**Background**

We make kits of large radio-controlled model aircraft, up to 10 kg, and sell spares to their owners. On our fighter types the main wheel stands in line with the flight path when down but must lie flat in a thin wing when up. We need an electric twist-and-turn retractable landing gear unit. It swings the strut 90 degrees and turns it 90 degrees about its own axis on the way. Strut, wheel and controller are ours. This order covers one hand, 400 units a year.

**Goals**

- Lock to lock in 6 s or less, lifting a strut and wheel of 0.25 kg with its centre of gravity 150 mm from the swing axis.
- Hold the leg at both ends with the power off.
- Carry 300 N along the strut, with 75 N backward and 75 N sideways at the tyre, 200 mm from the swing axis.
- Let the lowered wheel steer itself by no more than 2 degrees.
- Last 1,000 cycles on grass fields, in dust and damp.
- Let the owner replace a bent strut mounting with hand tools.
- Cost us no more than 180 euros a unit, tooling included.

**Constraints**

- Mass 220 g or less, without strut and wheel.
- Bay with the leg up: 150 mm long, 90 mm wide, 45 mm deep behind the mounting face and 20 mm in front of it. The lead lies outside this room.
- Mounting: four M4 screws in one plane, 68 mm across and 36 mm along.
- Strut: a 10 mm socket with set screws, which needs at least 25 mm of straight pin.
- Supply: 6 V, at most 10 W, through two wires and a two-pin JST RCY plug of 2.5 mm pitch. Our controller reverses the polarity and cuts the supply within 2 s when it senses a stall. It reads no switches.

The designer's answer:

**What the leg asks for**

Two load cases differ by a factor of nearly fifty. Lifting is light: 0.25 kg at 150 mm is 0.25 × 9.81 × 0.15 = 0.37 N m. Landing is heavy: 75 N of drag at 200 mm, plus 300 N along a strut whose axis passes 7 mm from the swing axis, gives 75 × 200 + 300 × 7 = 17,100 N mm, or 17.1 N m. A drive that also had to hold the landing would be far too big for a 220 g unit. So I separate the two: a small motor moves the leg, and something solid holds it.

**A pin that drives, then locks**

One choice is a geared motor on the swing axis, but its last gear would see all 17.1 N m. The other is a lead screw working on a short arm. Its nut sits in a cross pin that runs in a slot in each side plate and in a fork on the swinging block, the trunnion. With a plain arched slot of 15 mm radius, the screw acts on a lever of 15 × cos 45° = 10.6 mm at the ends, and the landing would put 17,100 / 10.6 = 1,610 N into it. That is above the static rating of either thrust bearing I can fit, 1,500 N and 660 N.

So each end of the arch turns outward into a straight run, from 15 to 20.5 mm radius. There the fork's slot lies in line with the run. The pin slides on while the leg stands still, and leg loads then go from fork to pin to plates. The force is 17,100 / 20.5 = 834 N, 417 N for each plate. The lock needs no spring, latch or power.

**The screw and its motor**

A bought N20 gear motor, 50:1, gives 0.1 N m at stall and draws 1.6 A, so 9.6 W. Through an M4 × 0.7 screw at 27 percent efficiency it pushes or pulls with 100 × 2π × 0.27 / 0.7 = 242 N. At the arch's ends, with 75 percent left after slot friction, that is 242 × 10.6 × 0.75 = 1.9 N m. I allow 30 percent of it for a few seconds at a time, 0.58 N m against the 0.37 N m needed. An arch radius under about 9.5 mm would use up that margin.

The stroke is 29 mm, or 41 turns: 4.2 s at 590 rpm, and 4.6 s at the 540 rpm I expect with strut and wheel. A ball screw would waste less, but it costs more and can be driven backward. The M4 thread's lead angle is 3.6 degrees, so it holds itself.

The gearbox should not carry the screw's thrust. A 7075 coupler sits between two thrust ball bearings, one for each direction, and takes the motor shaft in a loose slot. At stall the bearings see 0.16 and 0.37 of their static ratings. Cap, barrel and nose are turned from 6061 and screwed together, with a case of 19.5 mm that hangs between the plates on two short pins. It has to rock by about 3 degrees as the nut follows the arch.

**Turning the wheel**

A second motor like the first could take the stall to 19 W, against 10 W. Bevel gears at the swing axis mean two gears to cut, and because the strut's axis misses the swing axis by 7 mm, plain bevels would not mesh. I use a cam. A ball-ended lever, the twist pin, stands out of the strut pin through a window in the trunnion. As the leg goes down it lands on a 20-degree slope on a block screwed to the left flange, which turns the strut. On the way up the groove's upper wall and the land turn it back. The window's two walls are the stops.

With the leg down, the lever has 0.12 mm to its stop, about 10 mm from the strut's axis, and 0.1 mm to the cam's crest, 18.6 mm out. That is 0.7 + 0.3 = about 1 degree of steering play. The block can turn slightly on its 3 mm spigot before its screws are tightened, to take out play.

**Strut pin, cross pin and trunnion**

The socket fixes the strut pin at 10 mm. Drag and side load together are 106 N, acting 165.5 mm from the bush's edge. On a 9.93 mm pin with a 5 mm bore that gives 17,550 / 90 = 195 MPa. The section through the twist pin's holes has less than half that strength, but less than half the moment reaches it, so it sees about the same. 42CrMo4 bar yields at 650 MPa, so the pin bends at about 350 N at the tyre. The cross pin, 5 mm in the same steel, sees about 250 MPa at its shoulders with the stall pull added.

The trunnion is 6061, 24 mm wide, with brass bushes for the axle and the strut pin. With the bush flanges it measures 25.8 mm in a 26 mm gap. The root of its fork is the tightest spot: I estimate 200 MPa against a yield of 240 MPa, still to be tested. I give it a 2 mm root radius.

**Making 400 a year**

Casting the plates would save cutting time. But if a die costs 8,000 euros, two add 40 euros to each of the first 400 units, out of 180. Bent sheet fails on shape: 4 mm 6061-T6 needs a bend radius of several thicknesses, and the cam screws sit only 5.8 mm from the plate's inner face, on the bend. So plates, trunnion and cam block are milled from stock and anodised. The plates have the same drilling, except for the spigot hole. Pins, bushes, spacers and housing are turned. The 42CrMo4 pins are nickel-plated against damp; the screw and the actuator's two pivot pins are stainless. Motor, bearings, screws, clip, sleeve and plug are bought.

**Wires, assembly and repair**

The two wires leave the motor's tags through a rubber sleeve in the middle of the cap, next to the rocking axis, so they hardly move there. The lead is folded and tied beside the unit.

The actuator is built first, with cross pin and nut run on last. Cam block and spacers go on the left plate, then the actuator, then the right plate. The leg comes last, from the front, its fork over the cross pin, and the axle is held by one clip. To change a bent strut pin, the owner unscrews the unit, takes off the clip, draws the axle and lifts the leg out. A key through the foot of the trunnion slackens an M6 set screw, the twist pin pulls out, and the strut pin follows.

**Check against the brief**

- Time: met by calculation, 4.6 s loaded against 6 s.
- Lifting: to be tested. I allow 0.58 N m against 0.37 N m, before the cam's friction.
- Swing and twist of 90 degrees, and holding without power: met by the geometry.
- Landing loads: to be tested. The strut pin has margin; the fork's root has little. My sums load both sides of fork and cross pin alike, but the side load tilts the trunnion; that must be added before release.
- Steering play: about 1 degree calculated, bush play not included; to be tested.
- 1,000 cycles in dust and damp: to be tested. The mechanism is open and greased, and the aluminium slots will bed in a little; the blackened frame and cam screws must become stainless.
- Repair with hand tools: met.
- Mass: missed. I estimate 252 g against 220 g, even with windows in the plates and a hollow strut pin. Frame and trunnion make up about 165 g of it. Before release, the plates and the trunnion must end up at least 32 g lighter, with thinner walls in 7075-T6, which is stronger but dearer and 4 percent denser, worked out again against the landing loads. The model doesn't have this change yet: its plates and trunnion still have the thicker, heavier walls.
- Bay: met. 136 of 150 mm long with the sleeve, 80 of 90 mm wide, 40.6 of 45 mm behind the face at the actuator's furthest lean, and 18 of 20 mm in front.
- Mounting, plug and socket: met, with 68 × 36 mm, JST RCY, and 28.5 mm of free pin against 25.
- Supply: not shown. The nominal 9.6 W at stall is only 4 percent under 10 W, so the motor's supplier must guarantee 1.66 A at most.
- Cost: not costed; before release, quotes must be totalled against 180 euros, tooling included. The bought gear motor, the plain M4 screw and cutting from stock without dies serve it.

Two weak spots remain open. Each stroke ends in a stall against the slot's end, with no buffer, so the motor depends on the controller's cut-off. In 1,000 cycles that makes 2,000 stalls of up to 2 s; unless the gearbox proves to stand them, the unit needs a stronger one, as a buffer would soften only the impact. And the open cam track leaves the strut free to twist by up to an estimated 24 degrees in mid-swing, where the wheel is off the ground and only its own weight and the airflow can turn it. I must work out whether the lever still meets the cam from there, and ask you whether the wheel clears the wing; if not, the track must be closed.

design.py (build123d, millimetres) builds the pieces and their assembly, and ends with product, the parts list, where each made piece names the folder of its shop programs. Its other words: bodies: what moves as one, the first standing still; joins: how the copies of a body hold; joints: a tree, each at 0 in the pose drawn; after: joints that move first; flexible: thin and springy; stops: copies that meet at the end of a range; loops: pins that close a linkage; couples: gears, screws, belts and cables; followers: pushed along until they touch; cables: drawn only; order: each copy with the way it comes from, and how far; show: about six seconds of the product at work; stands: false if it is held, hung or bolted down; mounted: what a wall, door or bench holds; pushed: stays until it is moved on; part_of: the larger machine; in_place: wound, tied or threaded where it sits; carries: the load of its use; yearly: how many are made in a year; spec: the ratings, loads, sizes and flows of such a product; drives: what moves each axis; tools: tool points with their payload. Part 1 of 2:

FILE: design.py
"""Electric twist-and-turn retract for a large model aircraft, leg retracted.

z runs along the actuator, x across the side plates; the flanges' faces lie in y = 0.
A gear motor turns a lead screw. Its nut sits in a steel cross pin that runs in an arched slot of
each plate and in the trunnion's fork, and so swings the leg through 90 degrees. At each end the
slot turns radially into line with the fork, which locks the leg. On the way, a cam block on
the left flange turns the strut pin a quarter turn, so that the wheel lies flat in the wing.
"""
from math import atan2, cos, degrees, hypot, radians, sin, sqrt, tan

from build123d import *


# Side plates
GAP = 26
PLATE_T = 4
PLATE_DEPTH = 38
FLANGE_SPAN = 80
FLANGE_T = 3.5
FLANGE_H = 76.5
FLANGE_R = 5
LOBE_ROOT_X = 21
LOBE_ANGLE = 62
LOBE_R = 4
STEP_Z = 58.5
BLEND_R = 4
ARM_ROOT_Y = 10.5
ARM_ROOT_Z = 68
ARM_TIP_R = 5
ARM_BARS = (3.5, 4.2)  # front, back
WINDOW_R = 2.5
ARM_BOSS_R, ARM_BOSS_H = 4.5, 3
LIGHTENING_Y, LIGHTENING_Z = (7, 18.5), (12, 52.5)  # a window below and above the pivot
PIVOT_BRIDGE, LOCK_BAR = 15, 3.5  # what the windows leave at the pivot and beside the lock
BACK_RELIEF, BACK_RELIEF_Z = 4.5, (10, 48.5)  # the back edge steps in behind the slot
MOUNT_D = 4.2  # airframe face: four M4 screws on 68 x 36
MOUNT_X = 34
MOUNT_Z = (33.5, 69.5)
TOOLING_HOLE = (15.5, 58)
TOOLING_D = 3
LEAD_IN = 0.3

# Frame
POST_D = 6
POST_PLAY = 0.06
POST_SEAT = 1.6  # pilot for the spacers
POST_THREAD = 7
POST_DRILL = 9.5
SPACERS = ((8, 5), (34.2, 61), (33, 5))
M3, M3_PITCH, M3_DRILL, M3_CLEAR = 3, 0.5, 2.5, 3.2
SUNK_HEAD_D = 6.72  # ISO 10642 M3
FRAME_SCREW_L = 8

# Axle, through the whole thickness of both plates
AXLE_D = 6  # H7 in the plates
AXLE_PLAY = 0.03  # plating takes up 0.01 of it
AXLE_HEAD_D, AXLE_HEAD_T = 8, 1
AXLE_END_PLAY = 0.1
AXLE_TIP_L = 1.5
CENTRE_HOLE_D = 2
CLIP_GROOVE_D, CLIP_D, CLIP_T = 5, 11, 0.7  # DIN 6799 size 5
CLIP_PLAY = 0.05

# Axes, as (y, z)
PIVOT = (13, 29)  # of the trunnion
HANGER = (30.5, 125.5)  # of the actuator
STRUT_Y = 6
SWING = 90
TWIST = 90

# Drive slot, cross pin and nut
SLOT_W = 5.1
SLOT_R = 15
LOCK_R = 20.5
SLOT_BLEND_R = 1.5
CROSS_PIN_D = 5
CROSS_PIN_L = 35
CROSS_PIN_CHAMFER = 0.5
CROSS_PIN_ROOT_R = 0.5
CROSS_SHOULDER_D = 7.5
CROSS_SIDE_PLAY = 0.3  # of the two shoulders between the fork's cheeks
CROSS_HUB_D, CROSS_HUB_L = 10, 9
NUT_D, NUT_L = 6, 7.5
NUT_FLANGE_D, NUT_FLANGE_T = 7.5, 1
NUT_SEAT_D, NUT_SEAT = 8, 3.3  # spot face for the flange, and its distance from the pin's axis

# Trunnion, from its pivot
TRUNNION_W = 24
TRUNNION_FRONT = -20.5
TRUNNION_BACK = 9
TRUNNION_TOP = 34
TRUNNION_BOTTOM = -13
HEEL_R = 15
TOP_CHAMFER = 1
SIDE_CHAMFER = 0.5
WAIST_Y = 2  # relief in the back
WAIST_TOP = 25
WAIST_R = 6
FORK_W = 17
FORK_TIP = 23
FORK_ROOT = 12
FORK_ROOT_R = 2  # at the root of the slot, where the prongs carry the landing
FORK_TIP_R = 4
FORK_CHAMFER = 0.5  # at the slot's mouth, and at its inner edges for the cross pin's roots
FORK_GAP = 8
FORK_GAP_TOP = -1.5
SCREW_WAY_W, SCREW_WAY_TOP = 12, 6  # room between the pivot bushes, for the lead screw
CHEEK_T = 4.5  # the fork is hollowed from below
HOLLOW_Y, HOLLOW_TOP = -12, -5.5
POCKET_Y, POCKET_Z = (-12, 10), (7, 29)  # a pocket in each side, open to the back
POCKET_DEPTH = 4
POCKET_R = 3.5
PIVOT_BUSH_D = 8
PIVOT_BUSH_L = 6
PIVOT_BUSH_BORE = 6.05  # closes by 0.02 when pressed
PIVOT_FLANGE_D = 10.5
PIVOT_FLANGE_T = 0.9
PRESS = 0.03

# Strut pin and its bushes; heights from the trunnion's pivot
STRUT_D = 10  # strut face: for an oleo strut with a 10 mm socket
STRUT_PLAY = 0.07  # bush and cup close by 0.03 when pressed
STRUT_PRESS = 0.045
STRUT_TOP = 63
STRUT_CHAMFER = 0.4
STRUT_BORE_D, STRUT_TIP_WALL = 5, 4  # drilled from the foot, for lightness
STRUT_SCREW_D, STRUT_SCREW_PITCH, STRUT_SCREW_L = 6, 1, 6  # set screw in the foot, which clamps the twist pin
STRUT_THREAD = 9.6
STRUT_END_PLAY = 0.15  # the twist pin keeps the strut pin in, against the end of the bush
STRUT_BUSH_D = 13
STRUT_BUSH_PROUD = 0.5
CUP_D = 12  # thrust cup under the strut pin
CUP_Z = 9
CUP_L = 8.5
CUP_FLOOR = 1.5
KEY_HOLE_D = 4  # through trunnion and cup, for the set screw's key
TWIST_PIN_Z = 20.5
TWIST_PIN_D = 4
TWIST_PIN_PLAY = 0.04  # plating takes up 0.01 of it
TWIST_PIN_ANGLE = 43  # forward of the flanges, with the leg up
TWIST_PIN_REACH = 25.5
TWIST_STUB_D, TWIST_STUB_L = 3, 3  # in the strut pin's far wall; its shoulder is the depth stop
TWIST_HOLE_MOUTH = 5
TWIST_WINDOW = 4.6  # high enough for the cup, not the pin, to take the landing
STOP_PLAY_UP, STOP_PLAY_DOWN = 0.25, 0.1  # between the twist pin and its stops

# Cam block
CAM_X = 18.8
CAM_SCREW_Z = (22.8, 29.3)
CAM_W = 10
CAM_H = 18
CAM_CREST_R = 1.5
CAM_SLOPE = 20
CAM_CREST_PLAY, CAM_LAND_PLAY = 0.1, 0.05  # of the twist pin, with the leg down and up
CAM_FLOOR = 2.2
CAM_GROOVE_R = 3
CAM_WALL_Z, CAM_WALL_ANGLE = 42, 10  # the groove's upper wall, at the inner face
CAM_WALL_CHAMFER = 0.4
CAM_NECK_Z = 40.5
CAM_FOOT_T = 6
CAM_FOOT_W = 6.7
CAM_FOOT_TOP = 57
CAM_FOOT_R = 6
CAM_NECK_R = 10
CAM_POCKET_W = 6.2
CAM_SCREW_L = 12
CAM_SPIGOT_D, CAM_SPIGOT_L, CAM_SPIGOT_Z = 3, 2.5, 48  # under the land, in a reamed hole of the left flange
CAM_SPIGOT_PLAY = 0.04
CAM_HOLE_D = 3.4  # the block turns on its spigot by 0.4 degrees each way, to take the play out of the lowered wheel

# Actuator; heights from its pivot
CASE_D = 19.5
CAP_TOP = 5
CAP_SEAM = -12
NOSE_SEAM = -46.5
NOSE_TIP = -61
TAPER_START = -19
NOSE_D = 16
NOSE_WAIST_D = 13.6
NOSE_WAIST_Z = -57.5
NOSE_TIP_D = 8
FINE_PITCH = 0.5  # housing threads
CAP_THREAD_D = 18
NOSE_THREAD_D = 14
SPIGOT_L = 5
RELIEF_W = 1.5
RELIEF_DEPTH = 0.35
SEAM_CHAMFER = 0.1
CAP_CHAMFER = 0.4
CAP_ROOF = 2
CAP_BORE_D = 11
SLEEVE_HOLE_D = 5
SLEEVE_D = 5.8
SLEEVE_H = 5.5
SLEEVE_SQUEEZE = 0.2  # of its oval bore on the pair of wires
HANGER_D = 5
HANGER_SHANK_D = 4
HANGER_SEAT_X = 9.2
HANGER_SEAT_D = 6
HANGER_SHANK_L = 3.7
HANGER_END_X = 16.5

# Drive inside the actuator
MOTOR_Z = -31.5
MOTOR_ROOM_D, MOTOR_ROOM_Z = 16, -28
MOTOR_W, MOTOR_H = 12, 10  # N20 face: two M1.6 threads 9 apart, 4 mm boss, 3 mm D shaft
MOTOR_GEARS, MOTOR_CAN = 9, 15
MOTOR_SCREWS_APART = 9
MOTOR_BOSS_D = 4
MOTOR_KEY_PLAY = 0.15  # of the gearbox in the pocket that clocks it
MOTOR_CORNER_AT, MOTOR_CORNER_D = (3.5, 4.2), 5  # reliefs for the gearbox's corners
MOTOR_TAG_X, MOTOR_TAG_L = 4, 3
SHAFT_D, SHAFT_FLAT, SHAFT_L = 3, 2.5, 10
SHAFT_PLAY = 0.06
MOTOR_SCREW_L = 3
MOTOR_SCREW_GRIP = 1.5  # the screws fill the gearbox's 1.5 mm plate and stop short of its gears
MOTOR_SCREW_CLEAR = 1.8
MOTOR_SCREW_POCKET = 3.3
BULKHEAD_T = 3.5
BULKHEAD_BORE = 4.02  # reamed: it centres the motor by its boss
UPPER_BORE, UPPER_D, UPPER_H, UPPER_BALLS = 6, 12, 4.5, 9  # thrust ball bearing F6-12M
LOWER_BORE, LOWER_D, LOWER_H, LOWER_BALLS = 4, 10, 4, 7  # thrust ball bearing F4-10M
BEARING_FLOAT = 0.5  # round the housing washers: the bush in the nose takes the side load
BEARING_END_PLAY = 0.15
SCREW_BUSH_BORE, SCREW_BUSH_D = 4.06, 6  # closes by 0.02 when pressed
SCREW_BUSH_FLANGE_D, SCREW_BUSH_FLANGE_T = 9, 1
COUPLER_D = 10
COUPLER_L = 11.5
COUPLER_HUB_L, COUPLER_HUB_PLAY = 4.2, 0.03
COUPLER_SLOT_L, COUPLER_SLOT_R, COUPLER_SLOT_DEPTH = 4, 1, 6.9
COUPLER_FLOAT = 0.15  # of the motor's shaft across the slot; along it, and lengthwise, it is free
COUPLER_MOUTH_D = 4.6
COUPLER_THREAD, COUPLER_DRILL = 7.25, 8.3
SCREW_D, SCREW_PITCH = 4, 0.7
SCREW_CORE_D = 3.3
SCREW_GRIP, SCREW_STUD_L = 6.2, 7.2  # in the coupler, and the thread there
SCREW_TIP = -117
SCREW_THREAD = 55.5
SCREW_CHAMFER = 0.5
GRUB_D, GRUB_L = 2, 3
GRUB_Z = -48
MOTOR_RPM = 590  # moving the bare unit; 625 free, about 540 with strut and wheel
MOTOR_STALL = 0.1  # N m
SCREW_EFFICIENCY = 0.27
SLOT_EFFICIENCY = 0.75
RATED_SHARE = 0.3  # of the stall torque, for a few seconds at a time

# Loads of a 10 kg aircraft on one leg
LANDING_N, DRAG_N, SIDE_N = 300, 75, 75  # along the strut at 3 g; backward at the tyre as the wheel spins up; sideways there in a crabbed landing
LEG_L = 200  # from the pivot to the tyre
LEG_KG, LEG_ARM = 0.25, 150  # strut and wheel, and their centre of gravity from the pivot

# Lead
WIRE_D = 1.6
HANK_AT = (-37.5, 16)
HANK_TURN = 33
TIE_Z = 79
TIE_R = 4.9
TIE_D = 2
TIE_TURNS = 4.5
TIE_PITCH = 2.3
PLUG_AT = (-53, 3, 21.5)
PLUG_WAY = (-7, -6, -15)
PLUG_L, PLUG_W, PLUG_T = 17, 6, 3
PLUG_GRIP_L, PLUG_GRIP_W, PLUG_GRIP_T = 6, 7.2, 3.8
PLUG_RIM_L, PLUG_RIM_W = 1, 8
PLUG_NOTCH, PLUG_NOTCH_Z, PLUG_GROOVE = 1.2, 3, 0.4
PLUG_PITCH = 2.5  # electrical face: JST RCY


def polar(radius, angle, centre=(0, 0)):
    return centre[0] + radius * cos(radians(angle)), centre[1] + radius * sin(radians(angle))


SIDES = (1, -1)
INNER_X = GAP / 2
OUTER_X = INNER_X + PLATE_T
POST_L = GAP + 2 * POST_SEAT
AXLE_GRIP = 2 * OUTER_X + AXLE_END_PLAY
FORK_ANGLE = -SWING / 2
NUT_UP = polar(LOCK_R, FORK_ANGLE, PIVOT)
NUT_DOWN = polar(LOCK_R, FORK_ANGLE + SWING, PIVOT)
NUT_Z = -hypot(HANGER[0] - NUT_UP[0], HANGER[1] - NUT_UP[1])
LOCK_TRAVEL = LOCK_R - SLOT_R
STROKE = -NUT_Z - hypot(HANGER[0] - NUT_DOWN[0], HANGER[1] - NUT_DOWN[1])
LEAN = degrees(atan2(NUT_UP[0] - HANGER[0], HANGER[1] - NUT_UP[1]))
STRUT_OFFSET = STRUT_Y - PIVOT[0]
STRUT_FOOT = CUP_Z + CUP_FLOOR
STRUT_BUSH_Z = TWIST_PIN_Z + TWIST_PIN_D / 2 + STRUT_END_PLAY
STRUT_BUSH_L = TRUNNION_TOP + STRUT_BUSH_PROUD - STRUT_BUSH_Z
TWIST_PIN_R = (TWIST_PIN_D - TWIST_PIN_PLAY) / 2
TWIST_PIN_SHOULDER = -sqrt(STRUT_BORE_D**2 - TWIST_PIN_D**2) / 2  # where it meets the wall of the strut pin's bore
TWIST_DOWN_ANGLE = TWIST - TWIST_PIN_ANGLE
FORK_INSIDE = TRUNNION_W - 2 * CHEEK_T
UPPER_BEARING_TOP = MOTOR_Z - BULKHEAD_T
UPPER_ROOM_D, LOWER_ROOM_D = UPPER_D + 2 * BEARING_FLOAT, LOWER_D + 2 * BEARING_FLOAT
NOSE_THREAD_TOP = NOSE_SEAM + SPIGOT_L + RELIEF_W
COUPLER_TOP = UPPER_BEARING_TOP - UPPER_H
COUPLER_BOTTOM = COUPLER_TOP - COUPLER_L
SCREW_TOP = COUPLER_BOTTOM + SCREW_GRIP
SCREW_BUSH_TOP = COUPLER_BOTTOM - LOWER_H - BEARING_END_PLAY
NOSE_FLOOR = SCREW_BUSH_TOP - SCREW_BUSH_FLANGE_T
CAM_GRIP = CAM_SCREW_L - FLANGE_T
CAM_INNER = CAM_W / 2
# The crest holds the twist pin against its stop with the leg down, the land with the leg up.
CAM_CREST_Z = (PIVOT[1] + STRUT_OFFSET + (CAM_X - CAM_INNER + CAM_CREST_R) * tan(radians(TWIST_DOWN_ANGLE))
               - (CAM_CREST_R + TWIST_PIN_R + CAM_CREST_PLAY) / cos(radians(TWIST_DOWN_ANGLE)))
CAM_LAND = (STRUT_Y + CAM_FOOT_T + (TWIST_PIN_R + CAM_LAND_PLAY) / cos(radians(TWIST_PIN_ANGLE))) / tan(radians(TWIST_PIN_ANGLE)) - (CAM_X - CAM_INNER)
ON_FLOOR = (Align.CENTER, Align.CENTER, Align.MIN)
HANGING = (Align.CENTER, Align.CENTER, Align.MAX)


def corners(sketch, *points):
    """The corners of a sketch at these points."""
    return [sketch.vertices().sort_by_distance((*p, 0))[0] for p in points]


def drill_point(d):
    """The length of a 118 degree drill's point."""
    return d / 2 / tan(radians(59))


def tangent_point(start, centre, radius, side):
    """Where a line from start touches a circle; side 1 leaves the circle on its right."""
    way = degrees(atan2(start[1] - centre[1], start[0] - centre[0]))
    distance = hypot(start[0] - centre[0], start[1] - centre[1])
    return polar(radius, way - side * degrees(atan2(sqrt(distance**2 - radius**2), radius)), centre)


def section(points):
    """The half section of a turned piece, from (radius, height) points."""
    with BuildSketch(Plane.XZ) as half:
        with BuildLine():
            Polyline(points, close=True)
        make_face()
    return half.sketch


# ---------------------------------------------------------------- frame

ARM_FRONT = (ARM_ROOT_Y, STEP_Z), tangent_point((ARM_ROOT_Y, STEP_Z), HANGER, ARM_TIP_R, 1)
ARM_BACK = (PLATE_DEPTH, ARM_ROOT_Z), tangent_point((PLATE_DEPTH, ARM_ROOT_Z), HANGER, ARM_TIP_R, -1)


def web_outline():
    """The side plate seen along x, in (y, z)."""
    low, high = BACK_RELIEF_Z
    back = (PLATE_DEPTH, 0), (PLATE_DEPTH, low), (PLATE_DEPTH - BACK_RELIEF, low + BACK_RELIEF), (PLATE_DEPTH - BACK_RELIEF, high - BACK_RELIEF), (PLATE_DEPTH, high)
    with BuildSketch() as web:
        with BuildLine():
            Polyline(ARM_FRONT[1], ARM_FRONT[0], (0, STEP_Z), (0, 0), *back, *ARM_BACK)
            ThreePointArc(ARM_BACK[1], polar(ARM_TIP_R, 90, HANGER), ARM_FRONT[1])
        make_face()
        fillet(corners(web, ARM_FRONT[0], *back), BLEND_R)
    return web.sketch


def window_outlines():
    """The opening that leaves the arm as two bars, and the two lightening windows."""
    (front_y, front_slope), (back_y, back_slope) = [
        (a[0] + slope * (ARM_ROOT_Z - a[1]) + bar * hypot(1, slope), slope)
        for (a, b), bar in ((ARM_FRONT, ARM_BARS[0]), (ARM_BACK, -ARM_BARS[1]))
        for slope in [(b[0] - a[0]) / (b[1] - a[1])]
    ]
    rise = (back_y - front_y) / (front_slope - back_slope)
    apex = (front_y + rise * front_slope, ARM_ROOT_Z + rise)
    (near, far), (bottom, top) = LIGHTENING_Y, LIGHTENING_Z
    below, above = PIVOT[1] - PIVOT_BRIDGE / 2, PIVOT[1] + PIVOT_BRIDGE / 2
    knee = PIVOT[1] + far - PIVOT[0] + (SLOT_W / 2 + LOCK_BAR) * sqrt(2)
    with BuildSketch() as window:
        Polygon((front_y, ARM_ROOT_Z), (back_y, ARM_ROOT_Z), apex, align=None)
        Polygon((near, above), (far, above), (far, knee), (far + top - knee, top), (near, top), align=None)
        Polygon((near, bottom), (far, bottom), (far, below), (near, below), align=None)
        fillet(window.vertices(), WINDOW_R)
    return window.sketch


def slot_path():
    """An arc about the pivot, which swings the leg, and a radial run at each end, which locks it."""
    with BuildLine() as path:
        up_lock = Line(NUT_UP, polar(SLOT_R, FORK_ANGLE, PIVOT))
        arch = RadiusArc(up_lock @ 1, polar(SLOT_R, FORK_ANGLE + SWING, PIVOT), -SLOT_R)
        Line(arch @ 1, NUT_DOWN)
    return path.line


def slot_outline():
    runs = slot_path().edges()
    with BuildSketch() as slot:
        for run in runs:
            SlotArc(run, SLOT_W)
        fillet(corners(slot, *[polar(SLOT_R + SLOT_W / 2, side * (SWING / 2 - degrees(SLOT_W / 2 / SLOT_R)), PIVOT) for side in SIDES]), SLOT_BLEND_R)
    return slot.sketch


def flange_outline():
    """The right flange seen from the front, in (x, z)."""
    root = (LOBE_ROOT_X, STEP_Z)
    shoulder = (LOBE_ROOT_X + (FLANGE_H - STEP_Z) / tan(radians(LOBE_ANGLE)), FLANGE_H)
    outer = (FLANGE_SPAN / 2, 0), (FLANGE_SPAN / 2, FLANGE_H)
    with BuildSketch() as flange:
        Polygon((INNER_X, 0), *outer, shoulder, root, (INNER_X, STEP_Z), align=None)
        fillet(corners(flange, *outer), FLANGE_R)
        fillet(corners(flange, shoulder, root), LOBE_R)
    return flange.sketch


def make_right_plate():
    inside, outside = Plane.YZ.offset(INNER_X), Plane.YZ.offset(OUTER_X)
    boss_face = Plane.YZ.offset(INNER_X - ARM_BOSS_H)
    with BuildPart() as plate:
        extrude(inside * web_outline(), PLATE_T, dir=(1, 0, 0))
        extrude(inside * slot_outline(), PLATE_T, dir=(1, 0, 0), mode=Mode.SUBTRACT)
        chamfer(plate.faces().sort_by(Axis.X)[0].inner_wires()[0].edges(), LEAD_IN)
        extrude(Plane.XZ * flange_outline(), FLANGE_T, dir=(0, 1, 0))
        with Locations(boss_face), Locations(HANGER):
            Cylinder(ARM_BOSS_R, ARM_BOSS_H, align=ON_FLOOR)
        chamfer(plate.faces().sort_by(Axis.X)[0].edges(), LEAD_IN)
        extrude(inside * window_outlines(), PLATE_T, dir=(1, 0, 0), mode=Mode.SUBTRACT)
        with Locations(outside):
            with Locations(*SPACERS):
                CounterSinkHole(M3_CLEAR / 2, SUNK_HEAD_D / 2, PLATE_T, 90)
            with Locations(PIVOT):
                CounterSinkHole(AXLE_D / 2, AXLE_D / 2 + LEAD_IN, PLATE_T, 90)
            with Locations(TOOLING_HOLE):
                Hole(TOOLING_D / 2, PLATE_T)
            with Locations(HANGER):
                CounterSinkHole(HANGER_D / 2, HANGER_D / 2 + LEAD_IN, PLATE_T + ARM_BOSS_H, 90)
        with Locations(inside):
            with Locations(*SPACERS):
                Cylinder(POST_D / 2, POST_SEAT, align=ON_FLOOR, mode=Mode.SUBTRACT)
                Cone(POST_D / 2 + LEAD_IN, POST_D / 2, LEAD_IN, align=ON_FLOOR, mode=Mode.SUBTRACT)
            with Locations(PIVOT):
                Cone(AXLE_D / 2 + LEAD_IN, AXLE_D / 2, LEAD_IN, align=ON_FLOOR, mode=Mode.SUBTRACT)
        with Locations(boss_face), Locations(HANGER):
            Cone(HANGER_D / 2 + LEAD_IN, HANGER_D / 2, LEAD_IN, align=ON_FLOOR, mode=Mode.SUBTRACT)
        with Locations(Plane.XZ):
            with Locations(*[(MOUNT_X, z) for z in MOUNT_Z]):
                CounterSinkHole(MOUNT_D / 2, MOUNT_D / 2 + LEAD_IN, FLANGE_T, 90)
            with Locations(*[(CAM_X, z) for z in CAM_SCREW_Z]):  # M3, for a cam block; the other wing's unit is another product, with its own block and trunnion
                Hole(M3 / 2, FLANGE_T)
    return plate.part


def make_left_plate():
    with BuildPart() as plate:
        add(make_right_plate())
        mirror(about=Plane.YZ, mode=Mode.REPLACE)
        with Locations(Plane.XZ), Locations((-CAM_X, CAM_SPIGOT_Z)):
            CounterSinkHole(CAM_SPIGOT_D / 2, CAM_SPIGOT_D / 2 + LEAD_IN, FLANGE_T, 90)
    return plate.part


def post_points():
    r, end = (POST_D - POST_PLAY) / 2, POST_L / 2
    half = [(0, end - POST_DRILL - drill_point(M3_DRILL)), (M3_DRILL / 2, end - POST_DRILL), (M3_DRILL / 2, end - POST_THREAD),
            (M3 / 2, end - POST_THREAD), (M3 / 2, end), (r - LEAD_IN, end), (r, end - LEAD_IN)]
    return half + [(x, -z) for x, z in reversed(half)]


def make_spacer():
    with BuildPart() as spacer:
        revolve(section(post_points()), Axis.Z)
    return spacer.part


def make_axle():
    """The trunnion swings on it. Its head lies on z = 0; a clip holds the far end."""
    r, head, groove = (AXLE_D - AXLE_PLAY) / 2, AXLE_HEAD_D / 2, CLIP_GROOVE_D / 2
    collar = -AXLE_GRIP - CLIP_T - CLIP_PLAY
    tip = collar - AXLE_TIP_L
    with BuildPart() as axle:
        revolve(section([(0, AXLE_HEAD_T), (head - LEAD_IN, AXLE_HEAD_T), (head, AXLE_HEAD_T - LEAD_IN), (head, 0), (r, 0), (r, -AXLE_GRIP), (groove, -AXLE_GRIP),
                         (groove, collar), (r, collar), (r, tip + LEAD_IN), (r - LEAD_IN, tip), (CENTRE_HOLE_D / 2, tip), (0, tip + CENTRE_HOLE_D / 2)]), Axis.Z)
    return axle.part


def cam_outlines():
    """The cam block's boss and its whole foot, in (x, z) from the screws' line."""
    crest = (CAM_INNER - CAM_CREST_R, CAM_CREST_Z)
    top = polar(CAM_CREST_R, 90 + CAM_SLOPE, crest)
    corner = (-CAM_INNER, top[1] - (top[0] + CAM_INNER) * tan(radians(CAM_SLOPE)))
    left, right = (-CAM_INNER, CAM_SCREW_Z[0]), (CAM_INNER, CAM_SCREW_Z[0])
    foot_x = CAM_INNER - CAM_FOOT_W
    with BuildSketch() as boss:
        with BuildLine():
            Polyline(top, corner, left)
            RadiusArc(left, right, -CAM_INNER)
            Line(right, (CAM_INNER, CAM_CREST_Z))
            RadiusArc((CAM_INNER, CAM_CREST_Z), top, -CAM_CREST_R)
        make_face()
    with BuildSketch() as foot:
        with BuildLine():
            Polyline(right, (CAM_INNER, CAM_FOOT_TOP), (foot_x, CAM_FOOT_TOP - CAM_FOOT_W * tan(radians(CAM_SLOPE))), (foot_x, CAM_NECK_Z), corner, left)
            RadiusArc(left, right, -CAM_INNER)
        make_face()
        fillet(corners(foot, (foot_x, CAM_FOOT_TOP)), CAM_FOOT_R)
        fillet(corners(foot, (foot_x, CAM_NECK_Z)), CAM_NECK_R)
    return boss.sketch, foot.sketch


def cam_pocket_outline():
    with BuildSketch() as pocket:
        with Locations((0, sum(CAM_SCREW_Z) / 2)):
            SlotCenterToCenter(CAM_SCREW_Z[1] - CAM_SCREW_Z[0], CAM_POCKET_W, rotation=90)
    return pocket.sketch


def cam_wall():
    """Two points of the groove's upper wall, beyond the block on each side."""
    return [(x, CAM_WALL_Z + (CAM_INNER - x) * tan(radians(CAM_WALL_ANGLE))) for x in (CAM_W, -CAM_W)]


def cam_groove():
    """The round-bottomed groove between boss and foot, in which the twist pin's ball runs."""
    boss = cam_outlines()[0]
    with BuildPart() as groove:
        with BuildSketch(Plane.XY.offset(CAM_FLOOR)):
            Polygon(*cam_wall(), (-CAM_W, CAM_SCREW_Z[0]), (CAM_W, CAM_SCREW_Z[0]), align=None)
            add(boss, mode=Mode.SUBTRACT)
        extrude(amount=CAM_H)
        floor = groove.edges().group_by(Axis.Z)[0]
        fillet([edge for edge in floor if abs(edge.center().X) < CAM_W - 1 and edge.center().Y > CAM_SCREW_Z[0] + 1], CAM_GROOVE_R)
    return groove.part


def make_cam_block():
    """Lies on z = 0. The boss turns the strut as the leg goes down; the groove's wall and the land turn it back."""
    boss, foot = cam_outlines()
    groove = cam_groove()
    with BuildPart() as block:
        extrude(foot, CAM_FOOT_T, dir=(0, 0, 1))
        add(groove, mode=Mode.SUBTRACT)
        with BuildSketch(Plane((CAM_INNER, CAM_WALL_Z, CAM_FOOT_T), x_dir=(0, 0, 1), z_dir=(*polar(1, -CAM_WALL_ANGLE), 0))):
            RegularPolygon(CAM_WALL_CHAMFER, 4)
        extrude(amount=CAM_W, both=True, mode=Mode.SUBTRACT)
        with BuildSketch(Plane.XZ.offset(-CAM_NECK_Z)), Locations((CAM_INNER, CAM_FOOT_T)):
            RegularPolygon(CAM_LAND, 4)
        extrude(amount=CAM_NECK_Z - CAM_FOOT_TOP, mode=Mode.SUBTRACT)
        extrude(boss, CAM_H, dir=(0, 0, 1))
        extrude(Plane.XY.offset(CAM_GRIP) * cam_pocket_outline(), CAM_H, mode=Mode.SUBTRACT)
        with Locations(*[(0, z) for z in CAM_SCREW_Z]):
            Hole(CAM_HOLE_D / 2, CAM_H)
        with Locations((0, CAM_SPIGOT_Z)):
            Cylinder((CAM_SPIGOT_D - CAM_SPIGOT_PLAY) / 2, CAM_SPIGOT_L, align=HANGING)
        chamfer(block.faces().sort_by(Axis.Z)[0].edges(), LEAD_IN)
    return block.part


# ---------------------------------------------------------------- leg


def fork_point(along, across):
    """A point of the fork, along its slot from the pivot and across it toward the back."""
    return polar(across, FORK_ANGLE + 90, polar(along, FORK_ANGLE))


def trunnion_outline():
    """The trunnion seen along x, in (y, z) from its pivot."""
    heel = (TRUNNION_FRONT, TRUNNION_BOTTOM)
    throat = (-TRUNNION_BOTTOM - FORK_W / sqrt(2), TRUNNION_BOTTOM)
    tips = fork_point(FORK_TIP, -FORK_W / 2), fork_point(FORK_TIP, FORK_W / 2)
    waist = (WAIST_Y, FORK_W / sqrt(2) - WAIST_Y), (WAIST_Y, WAIST_TOP)
    ledge = (TRUNNION_BACK, WAIST_TOP + TRUNNION_BACK - WAIST_Y)
    with BuildSketch() as block:
        Polygon(heel, throat, *tips, *waist, ledge, (TRUNNION_BACK, TRUNNION_TOP), (TRUNNION_FRONT, TRUNNION_TOP), align=None)
        chamfer(corners(block, (TRUNNION_FRONT, TRUNNION_TOP)), TOP_CHAMFER)
        fillet(corners(block, heel), HEEL_R)
        fillet(corners(block, *tips), FORK_TIP_R)
        fillet(corners(block, throat, *waist), WAIST_R)
    return block.sketch


def pocket_outline():
    with BuildSketch() as pocket:
        with Locations((POCKET_Y[0], POCKET_Z[0])):
            RectangleRounded(POCKET_Y[1] - POCKET_Y[0], POCKET_Z[1] - POCKET_Z[0], POCKET_R, align=Align.MIN)
    return pocket.sketch


def recess_outline(width):
    """A cut from below, in (x, y), that runs out through the trunnion's back."""
    with BuildSketch() as recess:
        with Locations((0, HOLLOW_Y)):
            RectangleRounded(width, FORK_TIP + POCKET_R - HOLLOW_Y, POCKET_R, align=(Align.CENTER, Align.MIN))
    return recess.sketch


def twist_window():
    """The room in which the twist pin turns about z; its two walls are the stops of the twist."""
    r, size = TWIST_PIN_D / 2, TWIST_PIN_REACH
    with BuildPart() as window:
        with Locations(Rot(0, 0, 180 - TWIST_DOWN_ANGLE)), Locations((-r - STOP_PLAY_UP, -r - STOP_PLAY_DOWN)):
            Box(size, size, TWIST_WINDOW, align=(Align.MIN, Align.MIN, Align.CENTER))
        fillet(window.edges(), r)
    return window.part


def fork_slot():
    """The cross pin's slot through both cheeks, with the chamfers of its inner edges; its rounded root lies on z = 0."""
    length = FORK_TIP - FORK_ROOT + 1
    with BuildPart() as slot:
        with BuildSketch():
            RegularPolygon((FORK_INSIDE + SLOT_W) / 2 + FORK_CHAMFER, 4)
        extrude(amount=length)
        fillet(slot.edges().group_by(Axis.Z)[0], FORK_ROOT_R)
        Box(TRUNNION_W, SLOT_W + 4 * FORK_CHAMFER, length, align=ON_FLOOR, mode=Mode.INTERSECT)
        with BuildSketch(Plane.YZ):
            RectangleRounded(SLOT_W, length + FORK_ROOT_R, FORK_ROOT_R, align=(Align.CENTER, Align.MIN))
        extrude(amount=TRUNNION_W, both=True)
    return slot.part


def make_trunnion():
    half = TRUNNION_W / 2
    with BuildPart() as trunnion:
        extrude(Plane.YZ * trunnion_outline(), half, both=True)
        with BuildSketch(Plane.YZ):
            with Locations(*[fork_point(FORK_TIP, side * SLOT_W / 2) for side in SIDES]):
                RegularPolygon(FORK_CHAMFER, 4, rotation=FORK_ANGLE)
            Circle(PIVOT_BUSH_D / 2)
        extrude(amount=half, both=True, mode=Mode.SUBTRACT)
        with BuildSketch(Plane.XZ):
            for side in SIDES:
                with Locations((side * half, TRUNNION_TOP)):
                    RegularPolygon(SIDE_CHAMFER, 4)
            with Locations((0, FORK_GAP_TOP)):
                Rectangle(FORK_GAP, FORK_TIP, align=(Align.CENTER, Align.MAX))
        extrude(amount=FORK_TIP, both=True, mode=Mode.SUBTRACT)
        extrude(Plane.XY.offset(SCREW_WAY_TOP) * recess_outline(SCREW_WAY_W), -FORK_TIP, mode=Mode.SUBTRACT)
        extrude(Plane.XY.offset(HOLLOW_TOP) * recess_outline(FORK_INSIDE), -FORK_TIP, mode=Mode.SUBTRACT)
        with Locations(Plane((0, *fork_point(FORK_ROOT, 0)), x_dir=(1, 0, 0), z_dir=(0, *fork_point(1, 0)))):
            add(fork_slot(), mode=Mode.SUBTRACT)
        for side in SIDES:
            extrude(Plane.YZ.offset(side * half) * pocket_outline(), -side * POCKET_DEPTH, mode=Mode.SUBTRACT)
            with Locations(Plane((side * half, 0, 0), z_dir=(-side, 0, 0))):
                Cone(PIVOT_BUSH_D / 2 + LEAD_IN, PIVOT_BUSH_D / 2, LEAD_IN, align=ON_FLOOR, mode=Mode.SUBTRACT)
        with Locations((0, STRUT_OFFSET, TRUNNION_TOP)):
            CounterBoreHole(CUP_D / 2, STRUT_BUSH_D / 2, TRUNNION_TOP - STRUT_BUSH_Z, TRUNNION_TOP - CUP_Z)
            Hole(KEY_HOLE_D / 2, TRUNNION_TOP - SCREW_WAY_TOP)
            Cone(STRUT_BUSH_D / 2, STRUT_BUSH_D / 2 + LEAD_IN, LEAD_IN, align=HANGING, mode=Mode.SUBTRACT)
        with Locations((0, STRUT_OFFSET, TWIST_PIN_Z)):
            add(twist_window(), mode=Mode.SUBTRACT)
    return trunnion.part


def flanged_bush(bore_d, d, length, flange_d, flange_t):
    """Its flange lies on z = 0, and its shank is pressed into a hole of diameter d."""
    bore, r, flange = bore_d / 2, (d + PRESS) / 2, flange_d / 2
    with BuildPart() as bush:
        revolve(section([(bore, flange_t - LEAD_IN), (bore + LEAD_IN, flange_t), (flange - LEAD_IN, flange_t), (flange, flange_t - LEAD_IN), (flange, 0),
                         (r, 0), (r, LEAD_IN - length), (r - LEAD_IN, -length), (bore + LEAD_IN, -length), (bore, LEAD_IN - length)]), Axis.Z)
    return bush.part


def make_pivot_bush():
    return flanged_bush(PIVOT_BUSH_BORE, PIVOT_BUSH_D, PIVOT_BUSH_L, PIVOT_FLANGE_D, PIVOT_FLANGE_T)


def make_strut_bush():
    bore, r = STRUT_D / 2, (STRUT_BUSH_D + STRUT_PRESS) / 2
    with BuildPart() as bush:
        revolve(section([(bore, 0), (r - LEAD_IN, 0), (r, LEAD_IN), (r, STRUT_BUSH_L - LEAD_IN), (r - LEAD_IN, STRUT_BUSH_L),
                         (bore + LEAD_IN, STRUT_BUSH_L), (bore, STRUT_BUSH_L - LEAD_IN)]), Axis.Z)
    return bush.part


def make_thrust_cup():
    """Guides the strut pin's foot and takes the aircraft's weight."""
    bore, r = STRUT_D / 2, (CUP_D + STRUT_PRESS) / 2
    with BuildPart() as cup:
        revolve(section([(KEY_HOLE_D / 2, 0), (r - LEAD_IN, 0), (r, LEAD_IN), (r, CUP_L), (bore + LEAD_IN, CUP_L), (bore, CUP_L - LEAD_IN),
                         (bore, CUP_FLOOR), (KEY_HOLE_D / 2, CUP_FLOOR)]), Axis.Z)
    return cup.part


def make_strut_pin():
    r, bore, tapped, top = (STRUT_D - STRUT_PLAY) / 2, STRUT_BORE_D / 2, STRUT_SCREW_D / 2, STRUT_TOP - STRUT_FOOT
    with BuildPart() as pin:
        revolve(section([(tapped, 0), (r - STRUT_CHAMFER, 0), (r, STRUT_CHAMFER), (r, top - STRUT_CHAMFER), (r - STRUT_CHAMFER, top), (0, top),
                         (0, top - STRUT_TIP_WALL + drill_point(STRUT_BORE_D)), (bore, top - STRUT_TIP_WALL), (bore, STRUT_THREAD), (tapped, STRUT_THREAD)]), Axis.Z)
        with Locations(Plane.YZ.offset(r)), Locations((0, TWIST_PIN_Z - STRUT_FOOT)):
            Hole(TWIST_STUB_D / 2, STRUT_D)
            CounterSinkHole(TWIST_PIN_D / 2, TWIST_HOLE_MOUTH / 2, r, 90)
    return pin.part


def make_twist_pin():
    """A ball-ended lever; z = 0 lies on the strut's axis."""
    r, stub, end = TWIST_PIN_R, (TWIST_STUB_D - TWIST_PIN_PLAY) / 2, TWIST_PIN_SHOULDER - TWIST_STUB_L
    with BuildPart() as pin:
        with BuildSketch(Plane.XZ):
            with BuildLine():
                shank = Polyline((0, TWIST_PIN_REACH), (0, end), (stub - LEAD_IN, end), (stub, end + LEAD_IN), (stub, TWIST_PIN_SHOULDER),
                                 (r, TWIST_PIN_SHOULDER), (r, TWIST_PIN_REACH - r))
                TangentArc(shank @ 1, shank @ 0, tangent=shank % 1)
            make_face()
        revolve(axis=Axis.Z)
    return pin.part


# ---------------------------------------------------------------- actuator


def make_cap():
    r, thread = CASE_D / 2, CAP_THREAD_D / 2
    thread_top = CAP_SEAM + SPIGOT_L + RELIEF_W
    with BuildPart() as cap:
        revolve(section([(SLEEVE_HOLE_D / 2, CAP_TOP), (r - CAP_CHAMFER, CAP_TOP), (r, CAP_TOP - CAP_CHAMFER), (r, CAP_SEAM + SEAM_CHAMFER), (r - SEAM_CHAMFER, CAP_SEAM),
                         (thread, CAP_SEAM), (thread, thread_top), (CAP_BORE_D / 2, thread_top),
                         (CAP_BORE_D / 2, CAP_TOP - CAP_ROOF), (SLEEVE_HOLE_D / 2, CAP_TOP - CAP_ROOF)]), Axis.Z)
        for side in SIDES:
            with Locations(Plane((side * r, 0, 0), z_dir=(side, 0, 0))):
                CounterBoreHole(HANGER_SHANK_D / 2, HANGER_SEAT_D / 2, r - HANGER_SEAT_X, r)
    return cap.part


def motor_pocket_outline():
    """Clocks the gearbox, so that its threads lie over the screw holes."""
    with BuildSketch() as pocket:
        Rectangle(MOTOR_H + MOTOR_KEY_PLAY, MOTOR_W + MOTOR_KEY_PLAY)
        with GridLocations(2 * MOTOR_CORNER_AT[0], 2 * MOTOR_CORNER_AT[1], 2, 2):
            Circle(MOTOR_CORNER_D / 2)
    return pocket.sketch


def make_barrel():
    r, spigot, relief = CASE_D / 2, CAP_THREAD_D / 2, CAP_THREAD_D / 2 - RELIEF_DEPTH
    top = CAP_SEAM + SPIGOT_L
    with BuildPart() as barrel:
        with BuildSketch(Plane.XZ):
            with BuildLine():
                wall = Polyline((NOSE_D / 2, NOSE_SEAM), (NOSE_THREAD_D / 2, NOSE_SEAM), (NOSE_THREAD_D / 2, NOSE_THREAD_TOP),
                                (UPPER_ROOM_D / 2, NOSE_THREAD_TOP), (UPPER_ROOM_D / 2, UPPER_BEARING_TOP), (BULKHEAD_BORE / 2, UPPER_BEARING_TOP),
                                (BULKHEAD_BORE / 2, MOTOR_ROOM_Z - drill_point(MOTOR_ROOM_D - BULKHEAD_BORE)), (MOTOR_ROOM_D / 2, MOTOR_ROOM_Z),
                                (MOTOR_ROOM_D / 2, top), (spigot - LEAD_IN, top), (spigot, top - LEAD_IN), (spigot, CAP_SEAM + RELIEF_W),
                                (relief, CAP_SEAM + RELIEF_W), (relief, CAP_SEAM), (r, CAP_SEAM), (r, TAPER_START))
                TangentArc((r, TAPER_START), (NOSE_D / 2, NOSE_SEAM), tangent=wall % 1)
            make_face()
        revolve(axis=Axis.Z)
        extrude(Plane.XY.offset(MOTOR_Z) * motor_pocket_outline(), MOTOR_ROOM_Z - MOTOR_Z, mode=Mode.SUBTRACT)
        with Locations((0, 0, MOTOR_Z)):
            Cone(BULKHEAD_BORE / 2, BULKHEAD_BORE / 2 + LEAD_IN, LEAD_IN, align=HANGING, mode=Mode.SUBTRACT)
        with Locations(*[(0, side * MOTOR_SCREWS_APART / 2, MOTOR_Z - MOTOR_SCREW_GRIP) for side in SIDES]):
            Cylinder(MOTOR_SCREW_CLEAR / 2, MOTOR_SCREW_GRIP, align=ON_FLOOR, mode=Mode.SUBTRACT)
            Cylinder(MOTOR_SCREW_POCKET / 2, BULKHEAD_T, align=HANGING, mode=Mode.SUBTRACT)
    return barrel.part


def nose_section():
    spigot, relief, seat, room = NOSE_THREAD_D / 2, NOSE_THREAD_D / 2 - RELIEF_DEPTH, SCREW_BUSH_D / 2, LOWER_ROOM_D / 2
    top = NOSE_SEAM + SPIGOT_L
    with BuildSketch(Plane.XZ) as half:
        with BuildLine():
            wall = Polyline((NOSE_TIP_D / 2, NOSE_TIP), (seat, NOSE_TIP), (seat, NOSE_FLOOR - LEAD_IN), (seat + LEAD_IN, NOSE_FLOOR), (room, NOSE_FLOOR),
                            (room, top - LEAD_IN), (room + LEAD_IN, top), (spigot - LEAD_IN, top), (spigot, top - LEAD_IN),
                            (spigot, NOSE_SEAM + RELIEF_W), (relief, NOSE_SEAM + RELIEF_W), (relief, NOSE_SEAM), (NOSE_D / 2 - SEAM_CHAMFER, NOSE_SEAM),
                            (NOSE_D / 2, NOSE_SEAM - SEAM_CHAMFER), (NOSE_WAIST_D / 2, NOSE_WAIST_Z))
            TangentArc(wall @ 1, wall @ 0, tangent=wall % 1)
        make_face()
    return half.sketch


def make_nose():
    with BuildPart() as nose:
        revolve(nose_section(), Axis.Z)
    return nose.part


def make_screw_bush():
    """Guides the lead screw in the nose; the lower thrust bearing stands on its flange."""
    return flanged_bush(SCREW_BUSH_BORE, SCREW_BUSH_D, NOSE_FLOOR - NOSE_TIP, SCREW_BUSH_FLANGE_D, SCREW_BUSH_FLANGE_T)


def make_hanger_pin():
    """Its shoulder lies on z = 0; the shank is pressed into the cap."""
    shank, journal, end = (HANGER_SHANK_D + PRESS) / 2, (HANGER_D - POST_PLAY) / 2, HANGER_END_X - HANGER_SEAT_X
    with BuildPart() as pin:
        revolve(section([(0, -HANGER_SHANK_L), (shank - LEAD_IN, -HANGER_SHANK_L), (shank, LEAD_IN - HANGER_SHANK_L), (shank, 0), (journal, 0),
                         (journal, end - 2 * LEAD_IN), (journal - 2 * LEAD_IN, end), (0, end)]), Axis.Z)
    return pin.part


def socket_outline():
    """The slot that takes the motor's shaft across its flat, and lets it float."""
    with BuildSketch() as socket, Locations(((SHAFT_FLAT - SHAFT_D) / 2, 0)):
        RectangleRounded(SHAFT_FLAT + COUPLER_FLOAT, COUPLER_SLOT_L, COUPLER_SLOT_R)
    return socket.sketch


def make_coupler():
    """Trapped between the two thrust bearings, so that the screw's thrust passes the gearbox by."""
    hub, r, mouth, top = (UPPER_BORE - COUPLER_HUB_PLAY) / 2, COUPLER_D / 2, COUPLER_MOUTH_D / 2, COUPLER_TOP + COUPLER_HUB_L
    thread_top, drill_top = COUPLER_BOTTOM + COUPLER_THREAD, COUPLER_BOTTOM + COUPLER_DRILL
    with BuildPart() as coupler:
        revolve(section([(0, top - mouth), (mouth, top), (hub - LEAD_IN, top), (hub, top - LEAD_IN), (hub, COUPLER_TOP), (r, COUPLER_TOP),
                         (r, COUPLER_BOTTOM + LEAD_IN), (r - LEAD_IN, COUPLER_BOTTOM), (SCREW_D / 2, COUPLER_BOTTOM), (SCREW_D / 2, thread_top),
                         (SCREW_CORE_D / 2, thread_top), (SCREW_CORE_D / 2, drill_top), (0, drill_top + drill_point(SCREW_CORE_D))]), Axis.Z)
        extrude(Plane.XY.offset(top) * socket_outline(), -COUPLER_SLOT_DEPTH, mode=Mode.SUBTRACT)
        with Locations(Plane.YZ), Locations((0, GRUB_Z)):
            Cylinder(GRUB_D / 2, r, align=ON_FLOOR, mode=Mode.SUBTRACT)
    return coupler.part


def make_lead_screw():
    """M4 rod with a plain journal for the bush; its upper end is screwed and bonded into the coupler, and locked by the set screw."""
    with BuildPart() as screw:
        with Locations((0, 0, SCREW_TIP)):
            Cylinder(SCREW_D / 2, SCREW_TOP - SCREW_TIP, align=ON_FLOOR)
        chamfer(screw.edges().filter_by(GeomType.CIRCLE), SCREW_CHAMFER)
    return screw.part


def make_cross_pin():
    """The lock of the leg. Its shoulders run between the fork's cheeks, and its hub holds the nut."""
    pin, collar, hub = CROSS_PIN_D / 2, CROSS_SHOULDER_D / 2, CROSS_HUB_D / 2
    end, shoulder = CROSS_PIN_L / 2, (FORK_INSIDE - CROSS_SIDE_PLAY) / 2
    half = [(0, end), (pin - CROSS_PIN_CHAMFER, end), (pin, end - CROSS_PIN_CHAMFER), (pin, shoulder), (collar - LEAD_IN, shoulder), (collar, shoulder - LEAD_IN),
            (collar, CROSS_HUB_L / 2 + hub - collar), (hub, CROSS_HUB_L / 2)]
    with BuildPart() as cross_pin:
        revolve(section(half + [(x, -z) for x, z in reversed(half)]), Axis.Z)
        roots = [edge for edge in cross_pin.edges().filter_by(GeomType.CIRCLE) if abs(edge.radius - pin) + abs(abs(edge.arc_center.Z) - shoulder) < 0.01]
        fillet(roots, CROSS_PIN_ROOT_R)
        with Locations(Plane.YZ.offset(NUT_SEAT)):
            Cylinder(NUT_SEAT_D / 2, hub, align=ON_FLOOR, mode=Mode.SUBTRACT)
            CounterSinkHole(NUT_D / 2, NUT_D / 2 + LEAD_IN, CROSS_HUB_D, 90)
    return cross_pin.part


def make_nut():
    """Pressed into the cross pin from below, so that its flange draws the leg down."""
    r, flange = (NUT_D + PRESS) / 2, NUT_FLANGE_D / 2
    with BuildPart() as nut:
        revolve(section([(SCREW_D / 2, NUT_FLANGE_T), (flange, NUT_FLANGE_T), (flange, 0), (r, 0), (r, LEAD_IN - NUT_L), (r - LEAD_IN, -NUT_L), (SCREW_D / 2, -NUT_L)]), Axis.Z)
    return nut.part


# ---------------------------------------------------------------- bought parts


def make_gear_motor():
    """N20 motor with its open spur gearbox; the face lies on z = 0, the shaft points to +z."""
    end = -MOTOR_GEARS - MOTOR_CAN
    with BuildPart() as motor:
        Box(MOTOR_W, MOTOR_H, 1.5, align=HANGING)
        with Locations((0, 0, 1 - MOTOR_GEARS)):
            Box(MOTOR_W, MOTOR_H, 1, align=HANGING)
        with Locations(*[(side * (MOTOR_W / 2 - 1.1), side * (1.1 - MOTOR_H / 2), -0.5) for side in SIDES]):
            Cylinder(1, MOTOR_GEARS - 1, align=HANGING)  # posts
        with Locations((-1.8, -1.8, 0.8 - MOTOR_GEARS)):
            Cylinder(2.9, 3.2, align=ON_FLOOR)  # middle gears
        Cylinder(MOTOR_BOSS_D / 2, 0.8, align=ON_FLOOR)
        Cylinder((SHAFT_D + SHAFT_PLAY) / 2, 4, mode=Mode.SUBTRACT)
        with GridLocations(MOTOR_SCREWS_APART, 0, 2, 1):
            Cylinder(0.8, 4, mode=Mode.SUBTRACT)
        with BuildSketch(Plane.XY.offset(-MOTOR_GEARS)):
            Circle(MOTOR_W / 2)
            Rectangle(MOTOR_W + 1, MOTOR_H, mode=Mode.INTERSECT)
        extrude(amount=-MOTOR_CAN)
        with Locations((0, 0, end)):
            Cylinder(2.5, 1, align=HANGING)  # rear bearing
            with GridLocations(2 * MOTOR_TAG_X, 0, 2, 1):
                Box(0.4, 1.8, MOTOR_TAG_L, align=HANGING)  # solder tags
    return motor.part


def make_motor_shaft():
    with BuildPart() as shaft:
        with Locations((0, 0, -4.5)):
            Cylinder(SHAFT_D / 2, SHAFT_L + 4.5, align=ON_FLOOR)
        with Locations((0, SHAFT_FLAT - SHAFT_D / 2, 1)):
            Box(SHAFT_D, SHAFT_D, SHAFT_L, align=(Align.CENTER, Align.MIN, Align.MIN), mode=Mode.SUBTRACT)
        with BuildSketch(Plane.XY.offset(-4.5)):
            Circle(3.3)
            with PolarLocations(3.5, 22):
                Rectangle(0.9, 0.5)  # teeth of the last gear
        extrude(amount=2.8)
    return shaft.part


def housing_washer(bore, d, height):
    """The standing washer of a thrust ball bearing; its back lies on z = 0."""
    ball = 0.45 * height
    with BuildPart() as washer:
        Cylinder(d / 2, 0.3 * height, align=ON_FLOOR)
        Hole(bore / 2 + 0.1)
        with Locations((0, 0, height / 2)):
            Torus((bore + d) / 4, ball / 2 + 0.01, mode=Mode.SUBTRACT)  # raceway
    return washer.part


def shaft_washer(bore, d, height, balls):
    """The turning washer of that bearing, with its balls and their cage."""
    ball, track = 0.45 * height, (bore + d) / 4
    with BuildPart() as washer:
        with Locations((0, 0, height)):
            Cylinder(d / 2 - 0.1, 0.3 * height, align=HANGING)
        Hole(bore / 2)
        with Locations((0, 0, height / 2)):
            Cylinder(track + 0.6 * ball, 0.3 * ball)
            Cylinder(track - 0.6 * ball, 0.3 * ball, mode=Mode.SUBTRACT)
            with PolarLocations(track, balls):
                Sphere(ball / 2)
    return washer.part


def make_upper_housing_washer():
    return housing_washer(UPPER_BORE, UPPER_D, UPPER_H)


def make_upper_shaft_washer():
    return shaft_washer(UPPER_BORE, UPPER_D, UPPER_H, UPPER_BALLS)


def make_lower_housing_washer():
    return housing_washer(LOWER_BORE, LOWER_D, LOWER_H)


def make_lower_shaft_washer():
    return shaft_washer(LOWER_BORE, LOWER_D, LOWER_H, LOWER_BALLS)


def make_axle_clip():
    """Its mouth opens toward +x."""
    with BuildPart() as clip:
        with BuildSketch():
            Circle(CLIP_D / 2)
            Circle(CLIP_GROOVE_D / 2, mode=Mode.SUBTRACT)
            Rectangle(CLIP_D, 0.82 * CLIP_GROOVE_D, align=(Align.MIN, Align.CENTER), mode=Mode.SUBTRACT)
        extrude(amount=CLIP_T)
    return clip.part

def make_frame_screw():
    head = (SUNK_HEAD_D - M3) / 2
    with BuildPart() as screw:
        revolve(section([(0, 0), (SUNK_HEAD_D / 2, 0), (M3 / 2, -head), (M3 / 2, LEAD_IN - FRAME_SCREW_L), (M3 / 2 - LEAD_IN, -FRAME_SCREW_L), (0, -FRAME_SCREW_L)]), Axis.Z)
        with BuildSketch():
            RegularPolygon(1, 6, major_radius=False)
        extrude(amount=-1.3, mode=Mode.SUBTRACT)
    return screw.part


def cap_screw(d, length, head_d, key):
    with BuildPart() as screw:
        Cylinder(head_d / 2, d, align=ON_FLOOR)
        Cylinder(d / 2, length, align=HANGING)
        chamfer([screw.edges().filter_by(GeomType.CIRCLE).sort_by(Axis.Z)[i] for i in (0, -1)], d / 10)
        with BuildSketch(Plane.XY.offset(d)):
            RegularPolygon(key / 2, 6, major_radius=False)
        extrude(amount=-d / 2, mode=Mode.SUBTRACT)
    return screw.part


def make_cam_screw():
    return cap_screw(M3, CAM_SCREW_L, 5.5, 2.5)


def make_motor_screw():
    return cap_screw(1.6, MOTOR_SCREW_L, 3, 1.5)


def set_screw(d, length, tip_chamfer, key):
    with BuildPart() as screw:
        Cylinder(d / 2, length, align=HANGING)
        chamfer(screw.edges().sort_by(Axis.Z)[0], tip_chamfer)
        with BuildSketch():
            RegularPolygon(key / 2, 6, major_radius=False)
        extrude(amount=-0.4 * d, mode=Mode.SUBTRACT)
    return screw.part


def make_set_screw():
    return set_screw(GRUB_D, GRUB_L, 0.24, 0.9)


def make_strut_screw():
    return set_screw(STRUT_SCREW_D, STRUT_SCREW_L, 0.6, 3)


def make_sleeve():
    """Rubber boot that buttons into the cap and grips the pair of wires."""
    neck, r = SLEEVE_HOLE_D / 2, SLEEVE_D / 2
    with BuildPart() as sleeve:
        revolve(section([(0, SLEEVE_H), (neck - 0.2, SLEEVE_H), (neck, SLEEVE_H * 0.7), (r, SLEEVE_H * 0.4), (r, 0), (neck, 0), (neck, -CAP_ROOF),
                         (r, -CAP_ROOF), (neck - 0.2, -CAP_ROOF - 1), (0, -CAP_ROOF - 1)]), Axis.Z)
        with BuildSketch():
            SlotOverall(2 * WIRE_D - SLEEVE_SQUEEZE, WIRE_D - SLEEVE_SQUEEZE, rotation=90)
        extrude(amount=SLEEVE_H, both=True, mode=Mode.SUBTRACT)
    return sleeve.part


def make_plug():
    """The wires enter at z = 0; the two sockets open at the far end."""
    with BuildPart() as plug:
        Box(PLUG_GRIP_W, PLUG_GRIP_T, PLUG_GRIP_L, align=ON_FLOOR)
        Box(PLUG_W, PLUG_T, PLUG_L, align=ON_FLOOR)
        chamfer(plug.edges().filter_by(Axis.Z).group_by(Axis.Y)[1].filter_by_position(Axis.Z, PLUG_GRIP_L, PLUG_L), 0.6)  # polarising corners
        Box(PLUG_RIM_W, PLUG_GRIP_T, PLUG_RIM_L, align=ON_FLOOR)
        for side in SIDES:
            with Locations((0, side * PLUG_GRIP_T / 2, PLUG_NOTCH_Z)):
                Box(PLUG_NOTCH, PLUG_NOTCH, PLUG_NOTCH, align=ON_FLOOR, mode=Mode.SUBTRACT)
            with Locations((0, side * PLUG_T / 2, PLUG_GRIP_L)):
                Box(PLUG_GROOVE, PLUG_GROOVE, PLUG_L, align=ON_FLOOR, mode=Mode.SUBTRACT)  # between the two sockets
        with GridLocations(PLUG_PITCH, 0, 2, 1):
            Box(2, 2, 3, align=ON_FLOOR, mode=Mode.SUBTRACT)
            with Locations((0, 0, PLUG_L)):
                Box(1, 1, 7, align=HANGING, mode=Mode.SUBTRACT)
    return plug.part


def make_tie():
    with BuildPart() as tie:
        with BuildLine() as turns:
            coil = Helix(TIE_PITCH, TIE_TURNS * TIE_PITCH, TIE_R, lefthand=True)
        with BuildSketch(Plane(coil @ 0, z_dir=coil % 0)):
            Circle(TIE_D / 2)
        sweep(path=turns.line, is_frenet=True)
        with Locations(Plane(coil @ 0, z_dir=-(coil % 0))):
            Cylinder(TIE_D / 3, 6, align=ON_FLOOR)  # free end
    return tie.part


# ---------------------------------------------------------------- places

LEG = Pos(0, *PIVOT)
STRUT = LEG * Pos(0, STRUT_OFFSET, 0)
TWISTED = STRUT * Rot(0, 0, 180 + TWIST_PIN_ANGLE)
ACTUATOR = Pos(0, *HANGER) * Rot(LEAN, 0, 0)
MOTOR = ACTUATOR * Plane((0, 0, MOTOR_Z), x_dir=(0, 1, 0), z_dir=(0, 0, -1)).location
CAM = Pos(-CAM_X, 0, 0) * Rot(90, 0, 0)
PLUG = Plane(PLUG_AT, x_dir=Vector(0, -1, 0.5).cross(Vector(PLUG_WAY)).normalized(), z_dir=PLUG_WAY).location
HANK = Pos(*HANK_AT) * Rot(0, 0, HANK_TURN)
FLIP = Rot(180, 0, 0)
UPPER_BEARING = ACTUATOR * Pos(0, 0, UPPER_BEARING_TOP) * FLIP
LOWER_BEARING = ACTUATOR * Pos(0, 0, SCREW_BUSH_TOP)


def facing(side, x, y=0, z=0):
    """A place at side * x whose z axis points outward."""
    return Pos(side * x, y, z) * Rot(0, side * 90, 0)


def point(place, x=0, y=0, z=0):
    return list((place * Pos(x, y, z)).position)


def way(place, x=0, y=0, z=0):
    return list((place * Pos(x, y, z)).position - place.position)
